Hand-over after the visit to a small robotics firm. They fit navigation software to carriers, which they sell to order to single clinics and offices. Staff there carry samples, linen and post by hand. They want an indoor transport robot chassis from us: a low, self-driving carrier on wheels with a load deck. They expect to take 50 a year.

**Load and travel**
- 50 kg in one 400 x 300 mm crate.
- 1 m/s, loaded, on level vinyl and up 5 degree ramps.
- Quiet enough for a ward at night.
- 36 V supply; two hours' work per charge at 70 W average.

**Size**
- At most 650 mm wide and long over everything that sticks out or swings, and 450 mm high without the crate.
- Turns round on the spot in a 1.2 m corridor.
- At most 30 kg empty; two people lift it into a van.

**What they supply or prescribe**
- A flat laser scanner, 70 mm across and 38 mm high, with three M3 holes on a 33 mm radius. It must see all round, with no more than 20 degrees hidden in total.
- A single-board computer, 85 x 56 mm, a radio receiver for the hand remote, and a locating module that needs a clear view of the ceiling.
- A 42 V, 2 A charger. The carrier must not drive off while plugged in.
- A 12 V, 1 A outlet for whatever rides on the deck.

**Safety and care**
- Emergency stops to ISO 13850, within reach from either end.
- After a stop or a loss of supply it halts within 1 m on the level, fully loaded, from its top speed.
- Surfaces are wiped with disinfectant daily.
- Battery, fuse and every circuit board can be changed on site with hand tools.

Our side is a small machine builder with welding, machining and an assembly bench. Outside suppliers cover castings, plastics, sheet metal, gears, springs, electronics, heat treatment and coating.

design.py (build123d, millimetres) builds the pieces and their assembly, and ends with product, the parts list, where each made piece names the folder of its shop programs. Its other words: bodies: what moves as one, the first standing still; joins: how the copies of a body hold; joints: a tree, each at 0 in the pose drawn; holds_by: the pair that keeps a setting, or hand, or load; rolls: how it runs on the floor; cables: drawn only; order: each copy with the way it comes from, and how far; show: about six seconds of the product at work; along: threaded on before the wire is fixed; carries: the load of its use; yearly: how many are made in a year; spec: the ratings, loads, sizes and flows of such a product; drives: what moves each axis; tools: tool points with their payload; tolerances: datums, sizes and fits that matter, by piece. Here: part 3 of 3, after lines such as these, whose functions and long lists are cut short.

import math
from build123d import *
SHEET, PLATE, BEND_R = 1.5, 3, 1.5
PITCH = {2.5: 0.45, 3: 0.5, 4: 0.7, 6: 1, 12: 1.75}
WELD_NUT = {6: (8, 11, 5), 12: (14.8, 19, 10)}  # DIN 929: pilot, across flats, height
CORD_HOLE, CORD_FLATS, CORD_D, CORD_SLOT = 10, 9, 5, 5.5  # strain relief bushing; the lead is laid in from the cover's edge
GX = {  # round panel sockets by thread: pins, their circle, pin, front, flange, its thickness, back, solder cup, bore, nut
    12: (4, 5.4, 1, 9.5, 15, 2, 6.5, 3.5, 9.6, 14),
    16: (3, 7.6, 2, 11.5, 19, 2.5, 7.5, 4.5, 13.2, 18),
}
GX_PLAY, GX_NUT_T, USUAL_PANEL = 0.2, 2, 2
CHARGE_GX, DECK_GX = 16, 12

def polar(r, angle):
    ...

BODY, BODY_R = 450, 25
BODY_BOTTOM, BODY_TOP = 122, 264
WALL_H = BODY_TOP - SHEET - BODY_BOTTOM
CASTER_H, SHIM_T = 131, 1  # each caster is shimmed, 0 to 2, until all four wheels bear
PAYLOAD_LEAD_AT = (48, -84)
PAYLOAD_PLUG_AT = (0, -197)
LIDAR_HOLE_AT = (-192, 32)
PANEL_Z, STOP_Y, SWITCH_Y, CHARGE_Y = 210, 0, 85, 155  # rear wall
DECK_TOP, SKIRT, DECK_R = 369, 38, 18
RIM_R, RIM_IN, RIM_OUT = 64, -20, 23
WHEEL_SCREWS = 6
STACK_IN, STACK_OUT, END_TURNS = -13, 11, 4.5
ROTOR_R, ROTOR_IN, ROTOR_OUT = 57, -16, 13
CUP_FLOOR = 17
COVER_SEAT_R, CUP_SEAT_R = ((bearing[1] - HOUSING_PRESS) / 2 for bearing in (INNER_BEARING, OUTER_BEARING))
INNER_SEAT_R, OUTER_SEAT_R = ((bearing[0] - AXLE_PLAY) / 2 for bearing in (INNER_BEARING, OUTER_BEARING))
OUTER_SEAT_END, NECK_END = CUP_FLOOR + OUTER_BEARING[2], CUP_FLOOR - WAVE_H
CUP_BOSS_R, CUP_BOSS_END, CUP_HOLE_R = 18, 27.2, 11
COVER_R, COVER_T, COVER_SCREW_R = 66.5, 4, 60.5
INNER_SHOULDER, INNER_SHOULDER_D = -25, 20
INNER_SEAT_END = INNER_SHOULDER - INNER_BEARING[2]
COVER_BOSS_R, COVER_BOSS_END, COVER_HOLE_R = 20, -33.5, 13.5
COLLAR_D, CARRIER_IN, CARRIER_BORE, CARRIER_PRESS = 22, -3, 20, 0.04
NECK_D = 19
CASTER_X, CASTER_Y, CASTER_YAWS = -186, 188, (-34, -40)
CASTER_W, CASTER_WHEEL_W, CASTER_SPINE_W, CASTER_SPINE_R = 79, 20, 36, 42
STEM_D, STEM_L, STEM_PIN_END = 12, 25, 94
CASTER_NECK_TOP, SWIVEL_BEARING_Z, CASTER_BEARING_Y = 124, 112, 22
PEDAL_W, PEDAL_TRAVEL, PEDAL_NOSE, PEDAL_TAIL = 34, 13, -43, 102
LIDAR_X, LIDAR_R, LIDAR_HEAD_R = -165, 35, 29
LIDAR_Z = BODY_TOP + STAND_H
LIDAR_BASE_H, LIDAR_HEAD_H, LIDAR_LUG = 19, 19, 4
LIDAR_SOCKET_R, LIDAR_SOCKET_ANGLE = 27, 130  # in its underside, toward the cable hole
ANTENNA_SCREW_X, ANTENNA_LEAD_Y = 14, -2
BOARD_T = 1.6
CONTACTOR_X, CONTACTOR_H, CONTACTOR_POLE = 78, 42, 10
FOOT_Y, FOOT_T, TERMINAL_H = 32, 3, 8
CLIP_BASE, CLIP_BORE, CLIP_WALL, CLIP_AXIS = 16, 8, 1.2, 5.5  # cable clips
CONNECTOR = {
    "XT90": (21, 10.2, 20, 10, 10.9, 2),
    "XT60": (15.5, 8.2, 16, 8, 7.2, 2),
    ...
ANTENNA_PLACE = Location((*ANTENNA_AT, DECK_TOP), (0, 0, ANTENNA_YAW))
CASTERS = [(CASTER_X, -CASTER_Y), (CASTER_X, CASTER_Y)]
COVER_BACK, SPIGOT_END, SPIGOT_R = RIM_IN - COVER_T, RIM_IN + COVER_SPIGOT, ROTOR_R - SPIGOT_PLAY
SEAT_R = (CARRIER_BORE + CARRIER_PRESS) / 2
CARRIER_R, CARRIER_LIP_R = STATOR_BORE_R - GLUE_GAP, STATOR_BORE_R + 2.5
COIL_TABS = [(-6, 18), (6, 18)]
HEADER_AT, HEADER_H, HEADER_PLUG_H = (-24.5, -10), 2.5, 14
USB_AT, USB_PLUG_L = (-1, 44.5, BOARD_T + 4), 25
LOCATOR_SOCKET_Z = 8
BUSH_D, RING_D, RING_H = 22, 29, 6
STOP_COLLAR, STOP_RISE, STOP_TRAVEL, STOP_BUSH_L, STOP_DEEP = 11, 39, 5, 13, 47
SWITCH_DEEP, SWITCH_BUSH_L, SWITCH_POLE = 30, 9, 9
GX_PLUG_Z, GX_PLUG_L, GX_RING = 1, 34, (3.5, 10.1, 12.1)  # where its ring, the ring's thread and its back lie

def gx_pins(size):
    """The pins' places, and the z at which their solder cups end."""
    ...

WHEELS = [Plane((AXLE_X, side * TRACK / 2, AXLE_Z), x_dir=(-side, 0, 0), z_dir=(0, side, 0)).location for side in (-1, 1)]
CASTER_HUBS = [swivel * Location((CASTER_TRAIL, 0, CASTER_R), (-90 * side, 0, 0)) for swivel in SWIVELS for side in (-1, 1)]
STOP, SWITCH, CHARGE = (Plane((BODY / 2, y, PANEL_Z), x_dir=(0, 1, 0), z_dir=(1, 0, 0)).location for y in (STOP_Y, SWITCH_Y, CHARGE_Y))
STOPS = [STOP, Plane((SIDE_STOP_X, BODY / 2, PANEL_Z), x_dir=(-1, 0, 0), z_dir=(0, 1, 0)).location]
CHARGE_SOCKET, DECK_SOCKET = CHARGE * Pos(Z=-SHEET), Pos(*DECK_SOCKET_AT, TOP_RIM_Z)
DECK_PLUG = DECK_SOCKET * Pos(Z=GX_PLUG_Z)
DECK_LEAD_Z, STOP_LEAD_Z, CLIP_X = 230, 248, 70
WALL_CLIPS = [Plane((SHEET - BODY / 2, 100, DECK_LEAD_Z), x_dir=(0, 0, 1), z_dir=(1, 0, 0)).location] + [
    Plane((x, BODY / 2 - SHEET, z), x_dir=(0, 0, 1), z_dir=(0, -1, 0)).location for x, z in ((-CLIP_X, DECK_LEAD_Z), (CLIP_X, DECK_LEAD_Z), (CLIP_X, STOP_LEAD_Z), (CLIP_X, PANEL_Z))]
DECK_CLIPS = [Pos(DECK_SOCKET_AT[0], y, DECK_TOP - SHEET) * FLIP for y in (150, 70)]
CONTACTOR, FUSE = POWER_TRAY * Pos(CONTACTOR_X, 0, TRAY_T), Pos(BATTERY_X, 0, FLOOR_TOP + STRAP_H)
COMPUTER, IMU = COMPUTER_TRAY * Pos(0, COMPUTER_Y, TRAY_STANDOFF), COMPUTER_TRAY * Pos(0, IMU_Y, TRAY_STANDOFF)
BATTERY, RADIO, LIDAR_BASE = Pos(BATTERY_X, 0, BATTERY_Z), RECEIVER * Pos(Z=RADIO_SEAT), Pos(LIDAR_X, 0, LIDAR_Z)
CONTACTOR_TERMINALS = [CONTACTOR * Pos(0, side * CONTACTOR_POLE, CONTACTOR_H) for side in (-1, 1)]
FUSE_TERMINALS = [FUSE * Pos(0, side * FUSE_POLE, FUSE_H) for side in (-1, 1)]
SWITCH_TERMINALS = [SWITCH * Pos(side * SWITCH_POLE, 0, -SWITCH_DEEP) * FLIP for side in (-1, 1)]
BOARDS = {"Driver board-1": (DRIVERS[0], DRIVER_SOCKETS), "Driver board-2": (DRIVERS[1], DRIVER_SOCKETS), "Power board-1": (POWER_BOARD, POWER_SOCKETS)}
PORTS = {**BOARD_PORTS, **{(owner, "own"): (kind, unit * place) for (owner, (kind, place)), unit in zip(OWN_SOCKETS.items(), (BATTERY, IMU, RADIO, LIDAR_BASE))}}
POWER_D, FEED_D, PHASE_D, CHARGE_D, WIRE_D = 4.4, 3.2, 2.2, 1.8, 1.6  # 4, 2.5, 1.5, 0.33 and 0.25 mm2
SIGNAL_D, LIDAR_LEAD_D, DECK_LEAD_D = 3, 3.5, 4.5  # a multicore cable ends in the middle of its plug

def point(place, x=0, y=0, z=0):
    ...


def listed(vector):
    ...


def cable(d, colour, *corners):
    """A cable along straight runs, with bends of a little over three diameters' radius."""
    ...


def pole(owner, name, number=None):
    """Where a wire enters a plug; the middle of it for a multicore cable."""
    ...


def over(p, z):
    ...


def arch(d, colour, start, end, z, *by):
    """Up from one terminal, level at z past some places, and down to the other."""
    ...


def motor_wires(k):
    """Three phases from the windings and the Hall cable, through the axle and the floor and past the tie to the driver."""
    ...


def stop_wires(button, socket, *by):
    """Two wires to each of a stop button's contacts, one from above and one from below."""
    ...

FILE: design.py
def harness():
    power, battery = "Power board-1", "Battery-1"
    fuse_out, fuse_in, to_drives, from_battery, switch_in, switch_out = (point(t, z=TERMINAL_H) for t in FUSE_TERMINALS + CONTACTOR_TERMINALS + SWITCH_TERMINALS)
    header = [point(COMPUTER, HEADER_AT[0], HEADER_AT[1] + y, BOARD_T + HEADER_H + HEADER_PLUG_H) for y in (18, 6, -6, -18)]
    usb, radio, lidar = point(COMPUTER, USB_AT[0], USB_AT[1] + USB_PLUG_L, USB_AT[2]), pole("Radio module-1", "own"), pole("Lidar base-1", "own")
    slit = Vector(LIDAR_HOLE_AT) - polar(7.5, LIDAR_SOCKET_ANGLE)
    locator, plug = point(ANTENNA_PLACE, 0, ANTENNA_LEAD_Y, LOCATOR_SOCKET_Z), Vector(*PAYLOAD_PLUG_AT, BODY_TOP + 6) + (0, 9, 0)
    outlet, board_in = pole(power, "J10"), pole(power, "J1", 1)
    deck_cups, deck_plug = point(DECK_SOCKET, z=gx_pins(DECK_GX)[1]), point(DECK_PLUG, z=GX_RING[2])
    wall, deck_clip = BODY / 2 - SHEET - CLIP_AXIS, point(DECK_CLIPS[1], z=CLIP_AXIS)
    cables = [
        arch(POWER_D, "red", pole(battery, "own", 1), fuse_in, 246),
        cable(POWER_D, "red", fuse_out, over(fuse_out, 246), (20, fuse_out.Y, 246), switch_in - (60, 0, 0), switch_in),
        cable(POWER_D, "red", switch_out, switch_out - (45, 0, 0), (80, 130, 222), over(board_in, 222), board_in),
        arch(POWER_D, "black", pole(battery, "own", 0), pole(power, "J1", 0), 238, (-10, 160)),
        arch(POWER_D, "red", pole(power, "J2", 1), from_battery, 205),
        arch(POWER_D, "red", pole(power, "J2", 0), to_drives, 205),
        arch(6, "grey", pole(power, "J7"), header[0], 190, (-150, 110)),
        arch(SIGNAL_D, "grey", pole(power, "J5"), pole("Driver board-2", "J4"), 169, (0, 85)),
        arch(SIGNAL_D, "grey", pole(power, "J6"), pole("Driver board-1", "J4"), 174, (-6, 80), (0, -20)),
        arch(SIGNAL_D, "grey", pole("Inertial module-1", "own"), header[3], 178),
        cable(SIGNAL_D, "grey", radio, radio + (18, 0, 0), over(header[1], radio.Z), header[1]),
        cable(LIDAR_LEAD_D, "black", usb, usb + (0, 30, 0), over(slit + (0, 20, 0), 200), over(slit, 240), over(slit, BODY_TOP + 8), lidar - (0, 0, 4), lidar),
        arch(DECK_LEAD_D, "black", header[2], deck_cups, DECK_LEAD_Z, (-wall, 40), (-wall, 195), (-195, wall), (100, wall)),
        cable(DECK_LEAD_D, "black", deck_plug, over(deck_plug, deck_clip.Z), deck_clip - (0, 20, 0), over(locator + (5, 45, 0), 346), over(locator, 346), locator),
        cable(CORD_D, "black", outlet, over(outlet, 214), (10, 90, 214), (*PAYLOAD_LEAD_AT, 214), (*PAYLOAD_LEAD_AT, 294), (14, -150, 269), plug + (0, 12, -1), plug),
        *motor_wires(0), *motor_wires(1),
        *stop_wires(STOPS[0], "J9", (-25, wall), (100, wall), (140, 110)), *stop_wires(STOPS[1], "J12", (-90, 160)),
    ]
    for number, colour in enumerate(("black", "red")):
        cables += [
            arch(FEED_D, colour, pole(power, "J3", number), pole("Driver board-2", "J1", number), 179 + 4 * number),
            arch(FEED_D, colour, pole(power, "J4", number), pole("Driver board-1", "J1", number), 188 + 4 * number),
            arch(WIRE_D, colour, pole(power, "J8", number), point(CONTACTOR, *COIL_TABS[number], CONTACTOR_H + TERMINAL_H), 199 - 3 * number, (40, 200)),
        ]
    pins, cups = gx_pins(CHARGE_GX)
    for number, (colour, pin) in enumerate((("black", 0), ("white", 2), ("red", 5))):  # the charger's minus, inhibit and plus
        cup, inlet, z = point(CHARGE_SOCKET, *pins[(0, 2, 1)[number]], cups), pole(power, "J11", pin), PANEL_Z + 2.2 * (1 - number)
        cables.append(cable(CHARGE_D, colour, inlet, over(inlet, z), (20, wall, z), (125, wall, z), cup - (30, 0, 0), cup))
    return cables


# The product

def named(piece, first, last=None):
    """Copies first to last of a piece, or the first so many."""
    return [f"{piece}-{k}" for k in (range(first, last + 1) if last else range(1, first + 1))]


def made(folder, material, finish, **more):
    return {"folder": folder, "material": material, "finish": finish, **more}


def bought(name, material, finish, grams, **more):
    return {"bought": name, "material": material, "finish": finish, "grams": grams, **more}


def thread(male, d, pitch, start, end):
    return {"threads": [{"male": male, "d": d, "pitch": pitch, "from": [0, 0, start], "to": [0, 0, end]}]}


def put(copies, way=None, travel=30, **more):
    return {"put": copies if isinstance(copies, list) else [copies], **({"from": listed(way), "travel": travel} if way else {}), **more}


def group(name, *steps):
    return {"group": name, "steps": list(steps)}


GREY, WHITE, BLACK, ANODISED = "#cfcfd5 paint", "#f1f1f3 paint", "#26272a plastic", "#26272a anodised"
MOTOR = "frameless outrunner hub motor 104 x 24, 27 slots, 30 poles, notched for Hall sensors, 36 V 250 W, 5 N m"  # 0.4 ohm between phases; stator bore 60 H7, rotor 113.9 h7
CASTER = "twin-wheel castor 100, M12 x 25, two-pedal total lock by the leading pedal, 80 kg"
LIDAR = "360 degree 2D lidar scanner with motor and encoder, 5 V 2.5 W, USB"
BUTTON = "emergency stop button 22 mm, 40 mm head, twist release, 2 NC"
MAIN_SWITCH = "rotary battery switch 48 V 50 A, 22 mm one-hole mounting"
GX_PLUG = "GX aviation plug GX12-4, 4 contacts, 5 mm cable, 125 V, 5 A"
DC_CONTACTOR, HOLDER = "DC contactor 48 V 50 A, coil 12 V 3 W", "blade fuse holder 58 V 40 A with stud terminals"
PACK = "lithium-ion battery 36 V 4.4 Ah, 10S2P, with protection board and thermistor, charged through its load plug"
SBC = "single-board computer 85 x 56, 5 V 7 W"
COVER_BEARING, CUP_BEARING = "sealed deep groove ball bearing 6903-2RS C3, 17 x 30 x 7", "sealed deep groove ball bearing 6902-2RS C3, 15 x 28 x 7"
CONNECTOR_RATING = {"XT90": "45 A", "XT60": "30 A", "XT30": "15 A", "MR30": "15 A"}
PORT_COPIES = {key: (kind, [other for other in PORTS if PORTS[other][0] == kind].index(key) + 1) for key, (kind, _) in PORTS.items()}
SIDES = ("left", "right")
ABOVE, BELOW, AHEAD, BEHIND = (0, 0, 1), (0, 0, -1), (-1, 0, 0), (1, 0, 0)
RING_THREAD = thread(False, BUSH_D, 1.5, -USUAL_PANEL - RING_H, -USUAL_PANEL)
CASTER_AXES = [point(Rot(Z=yaw), 0, 1) for yaw in CASTER_YAWS]


def gx_socket(name, size, amps, *grams):
    unit, front = f"GX aviation connector, {size} mm panel socket, {GX[size][0]} pins, 125 V, {amps} A", GX[size][3]
    return {name: bought(unit, "zinc alloy, nickel plated", "nickel", grams[0], **thread(True, size, 1, 0, front)),
            f"{name} insert": bought(unit, "phenolic", "black plastic", grams[1]),
            f"{name} pins": bought(unit, "brass, silver plated", "brass", grams[2]),
            f"{name} nut": bought(unit, "brass, nickel plated", "nickel", grams[3], **thread(False, size, 1, USUAL_PANEL, USUAL_PANEL + GX_NUT_T))}


def off_wall(place, clear):
    """The way out for a part on the inside of a wall: along its own z, clear of the rims, and up."""
    return [listed(point(place, z=clear) - place.position), [0, 0, WALL_H]]


def turned(datums, *features):
    """The limits of a turned piece; places are (radius, z)."""
    return {"general": "ISO 2768-mK", "datums": [[0, -r, z] for r, z in datums], "features": [{"at": [0, -r, z], **limits} for (r, z), limits in features]}


def seat(size):
    return {"size": size, "position": 0.03, "ra": 0.8}


def swivelled(angle):
    return {f"{side} swivel": angle - yaw for side, yaw in zip(SIDES, CASTER_YAWS)}


def mated(owner, half):
    return [f"{kind} {half}-{number}" for (its, _), (kind, number) in PORT_COPIES.items() if its == owner]


def caster_copies(k):
    return [f"Caster {piece}-{k}" for piece in ("stem", "swivel bearing", "housing", "tab", "pedal", "axle")] + [
        copy for piece in ("wheel bearing", "wheel", "tread") for copy in named(f"Caster {piece}", 2 * k - 1, 2 * k)]


def wheel_screws(piece, k):
    return named(piece, WHEEL_SCREWS * (k - 1) + 1, WHEEL_SCREWS * k)


def hall_sensors(k):
    return named("Hall sensor", 3 * k - 2, 3 * k)


def wheel_steps(k):
    side, inboard, outboard = SIDES[k - 1], (0, 3 - 2 * k, 0), (0, 2 * k - 3, 0)
    return [
        group(f"{side} stator", put(f"Axle-{k}"), put(f"Stator carrier-{k}", outboard, 40), put([f"Stator core-{k}", f"Stator winding-{k}"], inboard, 100),
              put(hall_sensors(k), inboard), put(f"Hall sensor board-{k}", inboard),
              put(f"Wave washer-{k}", outboard)),  # a dab of grease keeps it on its shoulder
        group(f"{side} cover", put(f"Motor cover-{k}"), put([f"Cover bearing inner ring-{k}", f"Cover bearing outer ring-{k}"], outboard), put(f"Bore circlip-{k}", outboard)),
        group(f"{side} wheel", put(f"Rotor cup-{k}"), put(f"Tyre-{k}", outboard, 60), put(f"Magnet rotor-{k}", inboard, 50),
              put([f"Cup bearing inner ring-{k}", f"Cup bearing outer ring-{k}"], inboard, 60), put(f"@{side} stator", inboard, 60), put(f"@{side} cover", inboard, 70),
              put(f"Shaft circlip-{k}", inboard, 50), put(wheel_screws("Cover screw, thread lock", k), inboard), put(f"Hub cap-{k}", outboard), put(wheel_screws("Hub cap screw, thread lock", k), outboard)),
        put(f"@{side} wheel", BELOW, 60),
        put(f"Clamp plate-{k}", BELOW),
        put(named("Clamp screw, thread lock", 4 * k - 3, 4 * k), BELOW),
    ]


def wheel_joins(k):
    return [[f"{a}-{k}", f"{b}-{k}", how] for a, b, how in (
        ("Stator carrier", "Axle", "press"), ("Stator core", "Stator carrier", "glue"), ("Hall sensor board", "Stator winding", "glue"), ("Magnet rotor", "Rotor cup", "glue"),
        ("Cover bearing outer ring", "Motor cover", "press"), ("Cup bearing outer ring", "Rotor cup", "press"), ("Tyre", "Rotor cup", "press"))] + [
        [sensor, f"{on}-{k}", how] for sensor in hall_sensors(k) for on, how in (("Stator core", "glue"), ("Hall sensor board", "solder"))]


product = {
    "name": "Indoor transport robot chassis",
    "yearly": 50,
    "pieces": {
        "Floor plate": made("floor_plate", "steel DC01", GREY),
        "Body wall": made("body_wall", "steel DC01", GREY),
        "Top plate": made("top_plate", "steel DC01", GREY),
        "Cross channel": made("cross_channel", "mild steel S235", GREY),
        "Caster pad": made("caster_pad", "mild steel S235", GREY),
        "Top rim": made("top_rim", "steel DC01", GREY),
        "Hatch cover": made("hatch_cover", "aluminium 5052-H32", "#3a3a40 paint"),
        "Post": made("post", "stainless steel 303", "stainless steel"),
        "Deck tray": made("deck_tray", "steel DC01", WHITE),
        "Deck corner": made("deck_corner", "steel DC01", WHITE),
        "Deck stiffener": made("deck_stiffener", "steel DC01", WHITE),
        "Crate stop": made("crate_stop", "mild steel S235", WHITE),
        "Axle block": made("axle_block", "aluminium 6061-T6", ANODISED),
        "Clamp plate": made("clamp_plate", "structural steel S355", "nickel"),
        "Axle": made("axle", "alloy steel 42CrMo4", "nickel"),  # plated 0.01 thick, within the shank's play; the seats of bearings and stator are masked
        "Stator carrier": made("stator_carrier", "steel C45", "zinc steel"),
        "Rotor cup": made("rotor_cup", "aluminium 6061-T6", ANODISED, inside="aluminium"),
        "Motor cover": made("motor_cover", "aluminium 6061-T6", ANODISED),
        "Hub cap": made("hub_cap", "PA12", "#38393a plastic"),
        "Lidar stand": made("lidar_stand", "PA12", BLACK),
        "Receiver base": made("receiver_base", "PA12", BLACK),
        "Receiver lid": made("receiver_lid", "PA12", "#333335 plastic"),
        "Antenna housing": made("antenna_housing", "PA12", BLACK),
        "Heat plate": made("heat_plate", "aluminium 5052-H32", "aluminium"),
        "Power tray": made("power_tray", "aluminium 5052-H32", "aluminium"),
        "Computer tray": made("computer_tray", "aluminium 5052-H32", "aluminium"),
        "Battery strap": made("battery_strap", "steel DC01", "black paint"),
        "Battery pad": made("battery_pad", "foam", "dark grey foam"),
        "Hall sensor board": made("hall_sensor_board", "FR4", "green"),
        "Driver board": made("driver_board", "FR4", "green"),
        "Power board": made("power_board", "FR4", "green"),

        "Stator core": bought(MOTOR, "laminated silicon steel", "steel", 660),
        "Stator winding": bought(MOTOR, "copper", "copper", 400),
        "Magnet rotor": bought(MOTOR, "steel ring with neodymium magnets", "nickel", 330),
        "Tyre": bought("solid tyre 6.5 inch, 167 x 46", "rubber", "#333534 rubber", 420),
        "Hall sensor": bought("Hall latch DRV5013AD, flat TO-92, open drain, 5 V", "epoxy", BLACK, 0.1),
        "Cover bearing inner ring": bought(COVER_BEARING, "bearing steel", "steel", 5),
        "Cover bearing outer ring": bought(COVER_BEARING, "bearing steel", "steel", 13),
        "Cup bearing inner ring": bought(CUP_BEARING, "bearing steel", "steel", 4.5),
        "Cup bearing outer ring": bought(CUP_BEARING, "bearing steel", "steel", 11.5),
        "Wave washer": bought("wave spring washer for bearing 626, 18.6 x 15.3 x 0.25, 25 N", "spring steel", "bright steel", 0.2, flexible=True),  # it matches the 6902's inner ring
        "Bore circlip": bought("bore circlip DIN 472 30 x 1.2, groove 31.4 x 1.3", "spring steel", "blackened spring steel", 2, flexible=True),
        "Shaft circlip": bought("shaft circlip DIN 471 17 x 1, groove 16.2 x 1.1", "spring steel", "blackened spring steel", 0.8, flexible=True),
        "Caster stem": bought(CASTER, "zinc steel", "zinc steel", 75, **thread(True, STEM_D, PITCH[STEM_D], CASTER_H, CASTER_H + STEM_L)),  # 40 N m, with thread lock
        "Caster shim": bought("shim washer 13 x 24 x 1, from a set of 0.2, 0.5 and 1", "steel", "steel", 2.5),
        "Caster swivel bearing": bought(CASTER, "steel", "steel", 22),
        "Caster housing": bought(CASTER, "PA6", "#eeece6 plastic", 180),
        "Caster tab": bought(CASTER, "PA6", "#1fa97c plastic", 2),
        "Caster pedal": bought(CASTER, "PA6", "#eeece6 plastic", 50),
        "Caster axle": bought(CASTER, "steel", "steel", 39),
        "Caster wheel bearing": bought(CASTER, "steel", "steel", 19),
        "Caster wheel": bought(CASTER, "PA6", "#eeece6 plastic", 60),
        "Caster tread": bought(CASTER, "TPU", "#62626a rubber", 80),
        "Lidar base": bought(LIDAR, "ABS", BLACK, 110),
        "Lidar head": bought(LIDAR, "ABS", BLACK, 60),
        "Battery": bought(PACK, "cells in PVC sleeve", "#1f6fd6 plastic", 1200),
        "Battery load socket": bought(PACK, "PA6", "yellow plastic", 3),
        "Computer": bought(SBC, "FR4", "green", 25),
        "Computer ports": bought(SBC, "steel", "nickel", 30),
        "Inertial module": bought("inertial sensor module, I2C, 3.3 V", "FR4", "blue", 3),
        "Radio module": bought("radio remote receiver module 433 MHz, serial, 5 V", "FR4", "green", 8),
        "Locating module": bought("UWB locating module with antenna, serial, 3.3 V", "FR4", "blue", 3),
        "Contactor": bought(DC_CONTACTOR, "PA6-GF30", BLACK, 120),
        "Contactor terminal": bought(DC_CONTACTOR, "brass", "brass", 4),
        "Fuse holder": bought(HOLDER, "PA6-GF30", BLACK, 25),
        "Fuse holder terminal": bought(HOLDER, "brass", "brass", 4),
        "Fuse": bought("blade fuse 30 A 58 V", "PA6", "green plastic", 2),
        "Emergency stop body": bought(BUTTON, "PA6", "yellow plastic", 14, **thread(True, BUSH_D, 1.5, -STOP_BUSH_L, -0.5)),
        "Emergency stop head": bought(BUTTON, "PA6", "red plastic", 14),
        "Emergency stop nut": bought(BUTTON, "PA6", "grey plastic", 4, **RING_THREAD),
        "Emergency stop contacts": bought(BUTTON, "PA6", "grey plastic", 28),
        "Main switch": bought(MAIN_SWITCH, "PA6-GF30", BLACK, 50, **thread(True, BUSH_D, 1.5, -1, SWITCH_BUSH_L)),
        "Main switch nut": bought(MAIN_SWITCH, "PA6", BLACK, 4, **RING_THREAD),
        "Main switch knob": bought(MAIN_SWITCH, "PA6", "red plastic", 5),
        "Main switch terminal": bought(MAIN_SWITCH, "brass", "brass", 4),
        **gx_socket("Charging socket", CHARGE_GX, 7, 9.6, 1.2, 1.4, 1.4),
        **gx_socket("Deck socket", DECK_GX, 5, 5.2, 0.6, 0.4, 1),
        "Deck plug": bought(GX_PLUG, "zinc alloy, nickel plated", "nickel", 9),

        "Deck plug ring": bought(GX_PLUG, "zinc alloy, nickel plated", "nickel", 3.6, **thread(False, DECK_GX, 1, *GX_RING[:2])),
        **{f"{kind} {half}": bought(f"{kind} keyed connector {half}, {size[5]} poles, {CONNECTOR_RATING.get(kind, '3 A')}", "PA6", "yellow plastic" if kind in CONNECTOR_RATING else "white plastic",
                                    round(size[0] * size[1] * size[2] / 600, 1)) for kind, size in CONNECTOR.items() for half in ("socket", "plug")},
        "Header plug": bought("crimp housing 2 x 20 poles, 2.54 mm, keyed", "PA6", BLACK, 5),
        "USB plug": bought("USB-A plug, moulded", "PVC", BLACK, 6),
        "Payload plug": bought("latching plug 4 poles, 4.2 mm, 9 A", "PA6", BLACK, 5),
        "Thermal pad": bought("soft thermal gap pad 3.5 mm, 3 W/mK, insulating, self-adhesive", "silicone", "#7fa6c9 rubber", 7),
        "Floor grommet": bought("rubber grommet for a 20 mm hole, 20 x 15, 2 mm panel", "rubber", "black rubber", 2, flexible=True),
        "Deck grommet": bought("rubber grommet for an 8 mm hole, 8 x 5, 1.5 mm panel", "rubber", "black rubber", 0.5, flexible=True),
        "Top grommet": bought("rubber membrane grommet for a 30 mm hole, 1.5 mm panel", "rubber", "black rubber", 4.7, flexible=True),
        "Strain relief": bought("strain relief bushing, hole 10 x 9, round cord 5", "PA6", "black plastic", 1),
        "Cable clip": bought("self-adhesive cable clip for an 8 mm bundle", "PA6", "black plastic", 0.7),
        "Cable tie": bought("nylon cable tie 3.6 mm", "PA6", "black plastic", 0.4, flexible=True),
        **{f"Weld nut M{d}": bought(f"hexagon weld nut DIN 929 M{d}", "mild steel", GREY, grams, **thread(False, d, PITCH[d], -0.5, WELD_NUT[d][2])) for d, grams in ((6, 3), (12, 14))},
        # Machine screws without thread lock are bought with a nylon locking patch, which their standard names leave out
        **{name: {"bought": size} for name, size in {
            "Clinch nut M4": "CLINCH M4", "Clinch nut M3": "CLINCH M3", "Post stud, thread lock": "STUD M6x16", "Tray stud": "STUD M4x12", "Lock nut": "ISO10511 M4",
            "Driver standoff": "STANDOFF M3x6", "Power standoff": "STANDOFF M3x8", "Computer standoff": "STANDOFF M2.5x8",
            "Floor screw": "ISO7380 M4x8",
            "Stand screw": "ISO7045 M3x35", "Ear screw": "ISO7045 M3x6", "Board screw": "ISO7045 M3x6", "Computer screw": "ISO7045 M2.5x6",
            "Housing screw": "TAPPING 2.9x9.5", "Module screw": "TAPPING 2.2x6.5"}.items()},
        "Hatch screw": {"bought": "ISO7380 M4x8", "finish": "stainless steel"},
        "Flange bolt, thread lock": {"bought": "ISO4762 M6x20", "finish": "stainless steel"},
        "Block bolt, thread lock": {"bought": "ISO4762 M6x50", "finish": "stainless steel"},
        "Clamp screw, thread lock": {"bought": "ISO4762 M6x20", "finish": "stainless steel"},
        "Cover screw, thread lock": {"bought": "ISO10642 M3x10", "finish": "stainless steel"},
        "Deck screw, thread lock": {"bought": "ISO7380 M6x12", "finish": "stainless steel"},
        "Hub cap screw, thread lock": {"bought": "ISO4762 M3x10", "finish": "stainless steel"},
    },
    "bodies": {
        "frame": [],
        **{f"{side} wheel": [f"{piece}-{k}" for piece in ("Rotor cup", "Motor cover", "Magnet rotor", "Tyre", "Hub cap", "Cover bearing outer ring", "Cup bearing outer ring", "Bore circlip")]
           + wheel_screws("Cover screw, thread lock", k) + wheel_screws("Hub cap screw, thread lock", k) for k, side in enumerate(SIDES, 1)},
        **{f"{side} caster": [f"Caster {piece}-{k}" for piece in ("housing", "swivel bearing", "tab", "axle")] for k, side in enumerate(SIDES, 1)},
        **{f"{side} pedal": [f"Caster pedal-{k}"] for k, side in enumerate(SIDES, 1)},
        **{f"caster wheel {k}": [f"Caster {piece}-{k}" for piece in ("wheel", "tread", "wheel bearing")] for k in range(1, 5)},
        "lidar head": ["Lidar head-1"],
        "stop button": ["Emergency stop head-1"],
        "side stop button": ["Emergency stop head-2"],
        "switch knob": ["Main switch knob-1"],
    },
    "joins": [
        # MIG stitch welds; the seams that show are welded through and ground flush
        *[[copy, "Floor plate-1", "weld"] for copy in ["Body wall-1", "Cross channel-1", *named("Caster pad", 2)]],
        *[[copy, "Body wall-1", "weld"] for copy in named("Top rim", 2) + named("Caster pad", 2)],
        *[[copy, "Deck tray-1", "weld"] for copy in named("Deck corner", 4) + named("Crate stop", 4)],
        # spot and projection welds
        *[[copy, "Deck tray-1", "weld"] for copy in named("Deck stiffener", 3)],
        *[[copy, "Cross channel-1", "weld"] for copy in named("Weld nut M6", 8)],
        *[[f"Weld nut M12-{k}", f"Caster pad-{k}", "weld"] for k in (1, 2)],
        *[[copy, sheet, "press"] for sheet, pressed in {
            "Floor plate-1": named("Clinch nut M4", 16),
            "Top plate-1": named("Clinch nut M4", 17, 20) + named("Clinch nut M3", 3),
            "Body wall-1": named("Clinch nut M3", 4, 5),
            "Power tray-1": named("Power standoff", 6) + named("Tray stud", 2),
            "Battery strap-1": named("Tray stud", 3, 4),
            "Computer tray-1": named("Computer standoff", 6),
            "Heat plate-1": named("Driver standoff", 8),
            **{f"Top rim-{k}": named("Post stud, thread lock", 2 * k - 1, 2 * k) for k in (1, 2)}}.items() for copy in pressed],
        *wheel_joins(1), *wheel_joins(2),
        ["Computer ports-1", "Computer-1", "solder"],
        *[[f"{kind} socket-{number}", owner, "solder"] for (owner, _), (kind, number) in PORT_COPIES.items() if owner in BOARDS],
        ["Battery load socket-1", "Battery-1", "glue"],
        # Plugs and fuse are held by their contact springs and catches, and come out by hand
        *[[f"{kind} plug-{number}", f"{kind} socket-{number}" if owner in BOARDS else "Battery load socket-1" if owner == "Battery-1" else owner, "press"]
          for (owner, _), (kind, number) in PORT_COPIES.items()],
        ["Header plug-1", "Computer-1", "press"], ["USB plug-1", "Computer ports-1", "press"], ["Fuse-1", "Fuse holder-1", "press"],
        # as the round sockets are sold
        *[[f"{socket} {inner}-1", f"{socket}{outer}-1", "press"] for socket in ("Charging socket", "Deck socket") for inner, outer in (("insert", ""), ("pins", " insert"))],
        # self-adhesive
        ["Battery pad-1", "Floor plate-1", "glue"], ["Battery pad-2", "Battery strap-1", "glue"],
        *[[copy, "Heat plate-1", "glue"] for copy in named("Thermal pad", 2)],
        *[[copy, sheet, "glue"] for copy, sheet in zip(named("Cable clip", 7), 5 * ["Body wall-1"] + 2 * ["Deck tray-1"])],
        # cable holders, and the plug that lies loose on its lead
        *[[copy, "Cross channel-1", "tie"] for copy in named("Cable tie", 2)],
        ["Strain relief-1", "Hatch cover-1", "snap"], ["Payload plug-1", "Top plate-1", "rests"],
    ],
    "joints": [
        *[{"name": f"{side} drive", "type": "hinge", "on": "frame", "moves": f"{side} wheel", "at": listed(wheel.position), "axis": [0, -1, 0]} for side, wheel in zip(SIDES, WHEELS)],
        *[{"name": f"{side} swivel", "type": "hinge", "on": "frame", "moves": f"{side} caster", "at": [*place, SWIVEL_BEARING_Z], "axis": [0, 0, 1]} for side, place in zip(SIDES, CASTERS)],
        *[{"name": f"caster roll {k + 1}", "type": "hinge", "on": f"{SIDES[k // 2]} caster", "moves": f"caster wheel {k + 1}",
           "at": listed(point(hub, z=(CASTER_W - CASTER_WHEEL_W) / 2)), "axis": listed(-CASTER_AXES[k // 2])} for k, hub in enumerate(CASTER_HUBS)],
        *[{"name": f"{side} caster lock", "type": "hinge", "on": f"{side} caster", "moves": f"{side} pedal", "at": listed(CASTER_HUBS[2 * k].position), "axis": listed(-CASTER_AXES[k]),
           "range": [0, PEDAL_TRAVEL], "holds_by": [f"Caster pedal-{k + 1}", f"Caster housing-{k + 1}"]} for k, side in enumerate(SIDES)],
        {"name": "lidar scan", "type": "hinge", "on": "frame", "moves": "lidar head", "at": [LIDAR_X, 0, LIDAR_Z + LIDAR_BASE_H], "axis": [0, 0, 1]},
        *[{"name": f"{side}emergency stop", "type": "slide", "on": "frame", "moves": f"{side}stop button", "at": listed(point(stop, z=STOP_RISE)), "axis": listed(point(stop, z=-1) - stop.position),
           "range": [0, STOP_TRAVEL], "holds_by": [f"Emergency stop head-{k}", f"Emergency stop body-{k}"]} for k, (side, stop) in enumerate(zip(("", "side "), STOPS), 1)],
        {"name": "main switch", "type": "hinge", "on": "frame", "moves": "switch knob", "at": listed(SWITCH.position), "axis": [1, 0, 0], "range": [0, 90],
         "holds_by": ["Main switch knob-1", "Main switch-1"]},
    ],
    "drives": [
        # Direct drive, 0.8 N m an ampere; the drivers limit it to 15 A and to 1 m/s.
        *[{"joint": f"{side} drive", "by": [f"Stator core-{k}", f"Magnet rotor-{k}"], "rated": 5, "peak": 12, "speed": 1020, "brake": False} for k, side in enumerate(SIDES, 1)],
        {"joint": "lidar scan", "by": ["Lidar base-1", "Lidar head-1"], "rated": 0.005, "peak": 0.01, "speed": 3600, "brake": False},
    ],
    "tools": [{"on": "Deck tray-1", "at": [0, 0, DECK_TOP], "payload_kg": 50}],
    "carries": [{"on": ["Deck tray-1"], "newtons": 490}],
    # Each band lies about the size as drawn, which makes the bearing bores N7 and the axle's bearing seats g6.
    # At their limits the rotor runs 0.25 off the stator's centre, which is half the air gap.
    "tolerances": {
        "Rotor cup": turned([(RIM_R - 2, RIM_IN), (ROTOR_R, 0)], ((ROTOR_R, 0), {"size": "H7"}), ((CUP_SEAT_R, CUP_FLOOR + 4), seat("JS7")), ((CUP_HOLE_R + 1, OUTER_SEAT_END), {"place": 0.05})),
        "Motor cover": turned([(COVER_R - 2, RIM_IN), (SPIGOT_R, RIM_IN + 1)], ((SPIGOT_R, RIM_IN + 1), {"size": "js7"}), ((COVER_SEAT_R, INNER_SHOULDER - 3), seat("JS7")),
                              ((COVER_HOLE_R + 1, INNER_SEAT_END), {"place": 0.05})),
        "Stator carrier": turned([(CARRIER_LIP_R - 1, STACK_OUT), (CARRIER_R, 4)], ((CARRIER_R, 4), {"size": "js7"}), ((CARRIER_BORE / 2, 4), seat("JS7"))),
        "Axle": turned([(INNER_SHOULDER_D / 2 - 0.5, INNER_SHOULDER), (INNER_SEAT_R, INNER_SHOULDER - 3)], ((INNER_SEAT_R, INNER_SHOULDER - 3), {"size": "js6", "ra": 0.8}),
                       ((SEAT_R, 4), seat("js6")), ((OUTER_SEAT_R, CUP_FLOOR + 4), seat("js6")), ((NECK_D / 2 - 1, NECK_END), {"place": 0.05})),
    },
    "rolls": {"along": [-1, 0, 0], "wheels": [["left drive", "Tyre-1"], ["right drive", "Tyre-2"], *[[f"caster roll {k}", f"Caster tread-{k}"] for k in range(1, 5)]]},
    # Rails
    #   36 V (42 V full), 30 A fuse beside the pack: battery, fuse, main switch, power board J1, in 4 mm2.
    #   42 V 2 A from the charger: charging socket, power board J11, a diode, and a 3 A fuse on the battery's side; it charges with the main switch on.
    #   36 V drive branch: power board J2, contactor, then J3 and J4 in 2.5 mm2 to each driver's J1; 7 A rated, 15 A for seconds.
    #     It is precharged through 22 ohm, and the contactor closes only once it stands at 87% of the battery, after about 0.1 s.
    #   12 V 1.6 A from the power board: J10 to the payload plug, and the stop loop.
    #   12 V 0.3 A permit: J9 and J12 through both stop buttons' first contacts, then the power board's relay, which the computer holds on
    #     and the charger's plug, by bridging its third pin to minus, holds off. It feeds the contactor's coil (J8) and goes on to both drivers (J5, J6).
    #   5 V 3 A from the power board: J7 to the computer's header, and from its USB socket to the lidar.
    # Loads and inputs
    #   Hub motors: three phases in 1.5 mm2 to their driver's J2, Hall board by five cores to its J3.
    #   Drivers: serial link and permit from their J4 to the power board's J5 and J6; the links go on by J7 to the computer.
    #   Stop: without the permit the contactor opens, and a gate on each driver shuts its bridge off and drops its two brake relays, which join the phases through 0.56 ohm each.
    #     They do so too when a fuse, the pack or a controller fails, and need no supply: 75 kg stops from 1.5 m/s in 0.7 m, either way with all wheels down, and creeps at 0.13 m/s on a 5% slope.
    #     The wheels have no holding brake; the caster pedals park the robot.
    #   The computer reads the buttons' second contacts through J7, and gives the permit again only on a new start. A driver that still answers then shows a welded contactor.
    #   Inertial and radio modules: each by a plug of its own to the computer's header. Locating module: four cores by the deck plug and socket.
    "cables": harness(),
    "order": [
        put("Floor plate-1"),
        put(named("Clinch nut M4", 16), BELOW),
        group("channel", put("Cross channel-1"), put(named("Weld nut M6", 8), ABOVE)),
        put("@channel", ABOVE),
        *[step for k in (1, 2) for step in (group(f"pad {k}", put(f"Caster pad-{k}"), put(f"Weld nut M12-{k}", ABOVE)), put(f"@pad {k}", ABOVE))],
        group("wall", put("Body wall-1"), put(named("Clinch nut M3", 4, 5), BEHIND)),
        put("@wall", ABOVE, 60),
        # A jig holds the four studs while the rims are welded, from above and ground flush.
        *[step for k in (1, 2) for step in (group(f"rim {k}", put(f"Top rim-{k}"), put(named("Post stud, thread lock", 2 * k - 1, 2 * k), BELOW)), put(f"@rim {k}", ABOVE))],
        # The body is powder coated here, with its threads and the seats of blocks and casters masked. It stays open until it is wired and tested.
        put(named("Floor grommet", 2), BELOW),
        *[put(copy, path=off_wall(clip, 25)) for copy, clip in zip(named("Cable clip", 5), WALL_CLIPS)],
        put(named("Caster shim", 2), BELOW),
        put(caster_copies(1), BELOW, 50),
        put(caster_copies(2), BELOW, 50),
        put(named("Axle block", 2), BELOW),
        put(named("Flange bolt, thread lock", 4) + named("Block bolt, thread lock", 4), BELOW, 70),
        *wheel_steps(1), *wheel_steps(2),
        put(named("Cable tie", 2), in_place="tied"),
        *[step for k, (stop, outside) in enumerate(zip(STOPS, (BEHIND, (0, 1, 0))), 1) for step in (
            put([f"Emergency stop body-{k}", f"Emergency stop head-{k}"], outside),
            put(f"Emergency stop nut-{k}", path=off_wall(stop, -70)), put(f"Emergency stop contacts-{k}", path=off_wall(stop, -70)))],
        put(["Main switch-1", "Main switch knob-1", *named("Main switch terminal", 2)], path=off_wall(SWITCH, -70)),
        put("Main switch nut-1", BEHIND),
        put(["Charging socket-1", "Charging socket insert-1", "Charging socket pins-1"], path=off_wall(CHARGE_SOCKET, -70)),
        put("Charging socket nut-1", BEHIND),
        group("receiver", put("Receiver base-1"), put("Radio module-1", AHEAD), put(named("Module screw", 2), AHEAD), put("Receiver lid-1", AHEAD), put(named("Housing screw", 2), BEHIND)),
        put("@receiver", AHEAD),
        put(named("Ear screw", 2), AHEAD),
        *[group(board, put(board), put(mated(board, "socket"), ABOVE)) for board in BOARDS],
        group("drivers", put("Heat plate-1"), put(named("Driver standoff", 8), BELOW), put(named("Thermal pad", 2), ABOVE),
              put("@Driver board-1", ABOVE), put("@Driver board-2", ABOVE), put(named("Board screw", 8), ABOVE)),
        put("@drivers", ABOVE, 160),
        put(named("Floor screw", 5, 8), ABOVE, 160),
        group("power tray", put("Power tray-1"), put(named("Power standoff", 6) + named("Tray stud", 2), BELOW), put("@Power board-1", ABOVE), put(named("Board screw", 9, 14), ABOVE),
              put(["Contactor-1", *named("Contactor terminal", 2)], ABOVE), put(named("Lock nut", 2), ABOVE)),
        put("@power tray", ABOVE, 160),
        group("computer tray", put("Computer tray-1"), put(named("Computer standoff", 6), BELOW),
              put(["Computer-1", "Computer ports-1"], ABOVE), put("Inertial module-1", ABOVE), put(named("Computer screw", 6), ABOVE), put("USB plug-1", (0, 1, 0))),
        put("@computer tray", ABOVE, 160),
        put(named("Floor screw", 9, 16), ABOVE, 160),
        # The computer's harness is made up on the bench: header plug, deck socket, and a plug at each other end.
        put(["Deck socket-1", "Deck socket insert-1", "Deck socket pins-1"], path=[[0, 0, -30], [0, -40, 0], [0, 0, 80]]),
        put("Deck socket nut-1", ABOVE),
        put(mated("Radio module-1", "plug"), path=off_wall(RADIO, -30)),
        put(["Header plug-1", *[plug for owner in (*BOARDS, "Inertial module-1") for plug in mated(owner, "plug")]], ABOVE, 160),
        put("Battery pad-1", ABOVE, 160),
        put(["Battery-1", "Battery load socket-1"], ABOVE, 160),
        group("strap", put("Battery strap-1"), put(named("Tray stud", 3, 4), BELOW, 80), put("Battery pad-2", BELOW, 80),
              put(["Fuse holder-1", *named("Fuse holder terminal", 2)], ABOVE), put(named("Lock nut", 3, 4), ABOVE)),
        put("@strap", ABOVE, 160),
        put(named("Floor screw", 4), ABOVE, 160),
        put(mated("Battery-1", "plug"), ABOVE, 100),
        put("Fuse-1", ABOVE, 80),
        # The lidar's and the payload's leads are passed up through the top plate as it goes on.
        group("top", put("Top plate-1"), put(named("Clinch nut M4", 17, 20) + named("Clinch nut M3", 3), BELOW), put("Top grommet-1", ABOVE)),
        put("@top", ABOVE),
        put(named("Post", 4), ABOVE),
        put("Hatch cover-1", ABOVE),
        put("Strain relief-1", ABOVE),
        put(named("Hatch screw", 4), ABOVE),
        put("Payload plug-1", ABOVE),
        put("Lidar stand-1", ABOVE),
        group("lidar", put(["Lidar base-1", "Lidar head-1"]), put(mated("Lidar base-1", "plug"), BELOW)),
        put("@lidar", ABOVE),
        put(named("Stand screw", 3), ABOVE, 60),
        group("antenna", put("Antenna housing-1"), put("Locating module-1", BELOW)),
        # The deck is welded and coated before its grommet, housing and clips go on.
        group("deck", put("Deck tray-1"), put(named("Deck corner", 4), BELOW, 60), put(named("Deck stiffener", 3), BELOW, 60), put(named("Crate stop", 4), ABOVE), put("Deck grommet-1", ABOVE),
              put("@antenna", ABOVE), put(named("Housing screw", 3, 4) + named("Cable clip", 6, 7), BELOW, 60)),
        put("@deck", ABOVE, 60),
        put(named("Deck screw, thread lock", 4), ABOVE),
        put(["Deck plug-1", "Deck plug ring-1"], path=[[0, 0, 12], [0, 80, 0]]),
    ],
    "show": [
        {"move": {**swivelled(0), "lidar scan": 360}, "seconds": 1},
        {"move": {"roll": 600, "lidar scan": 1440}, "seconds": 2.5},
        {"move": {**swivelled(180), "lidar scan": 1800}, "seconds": 1},
        {"move": {"roll": 0, "lidar scan": 2880}, "seconds": 2.5},
    ],
    "spec": {"grams": 23000, "volts": 36, "watts": 70, "run_hours": 2},
}
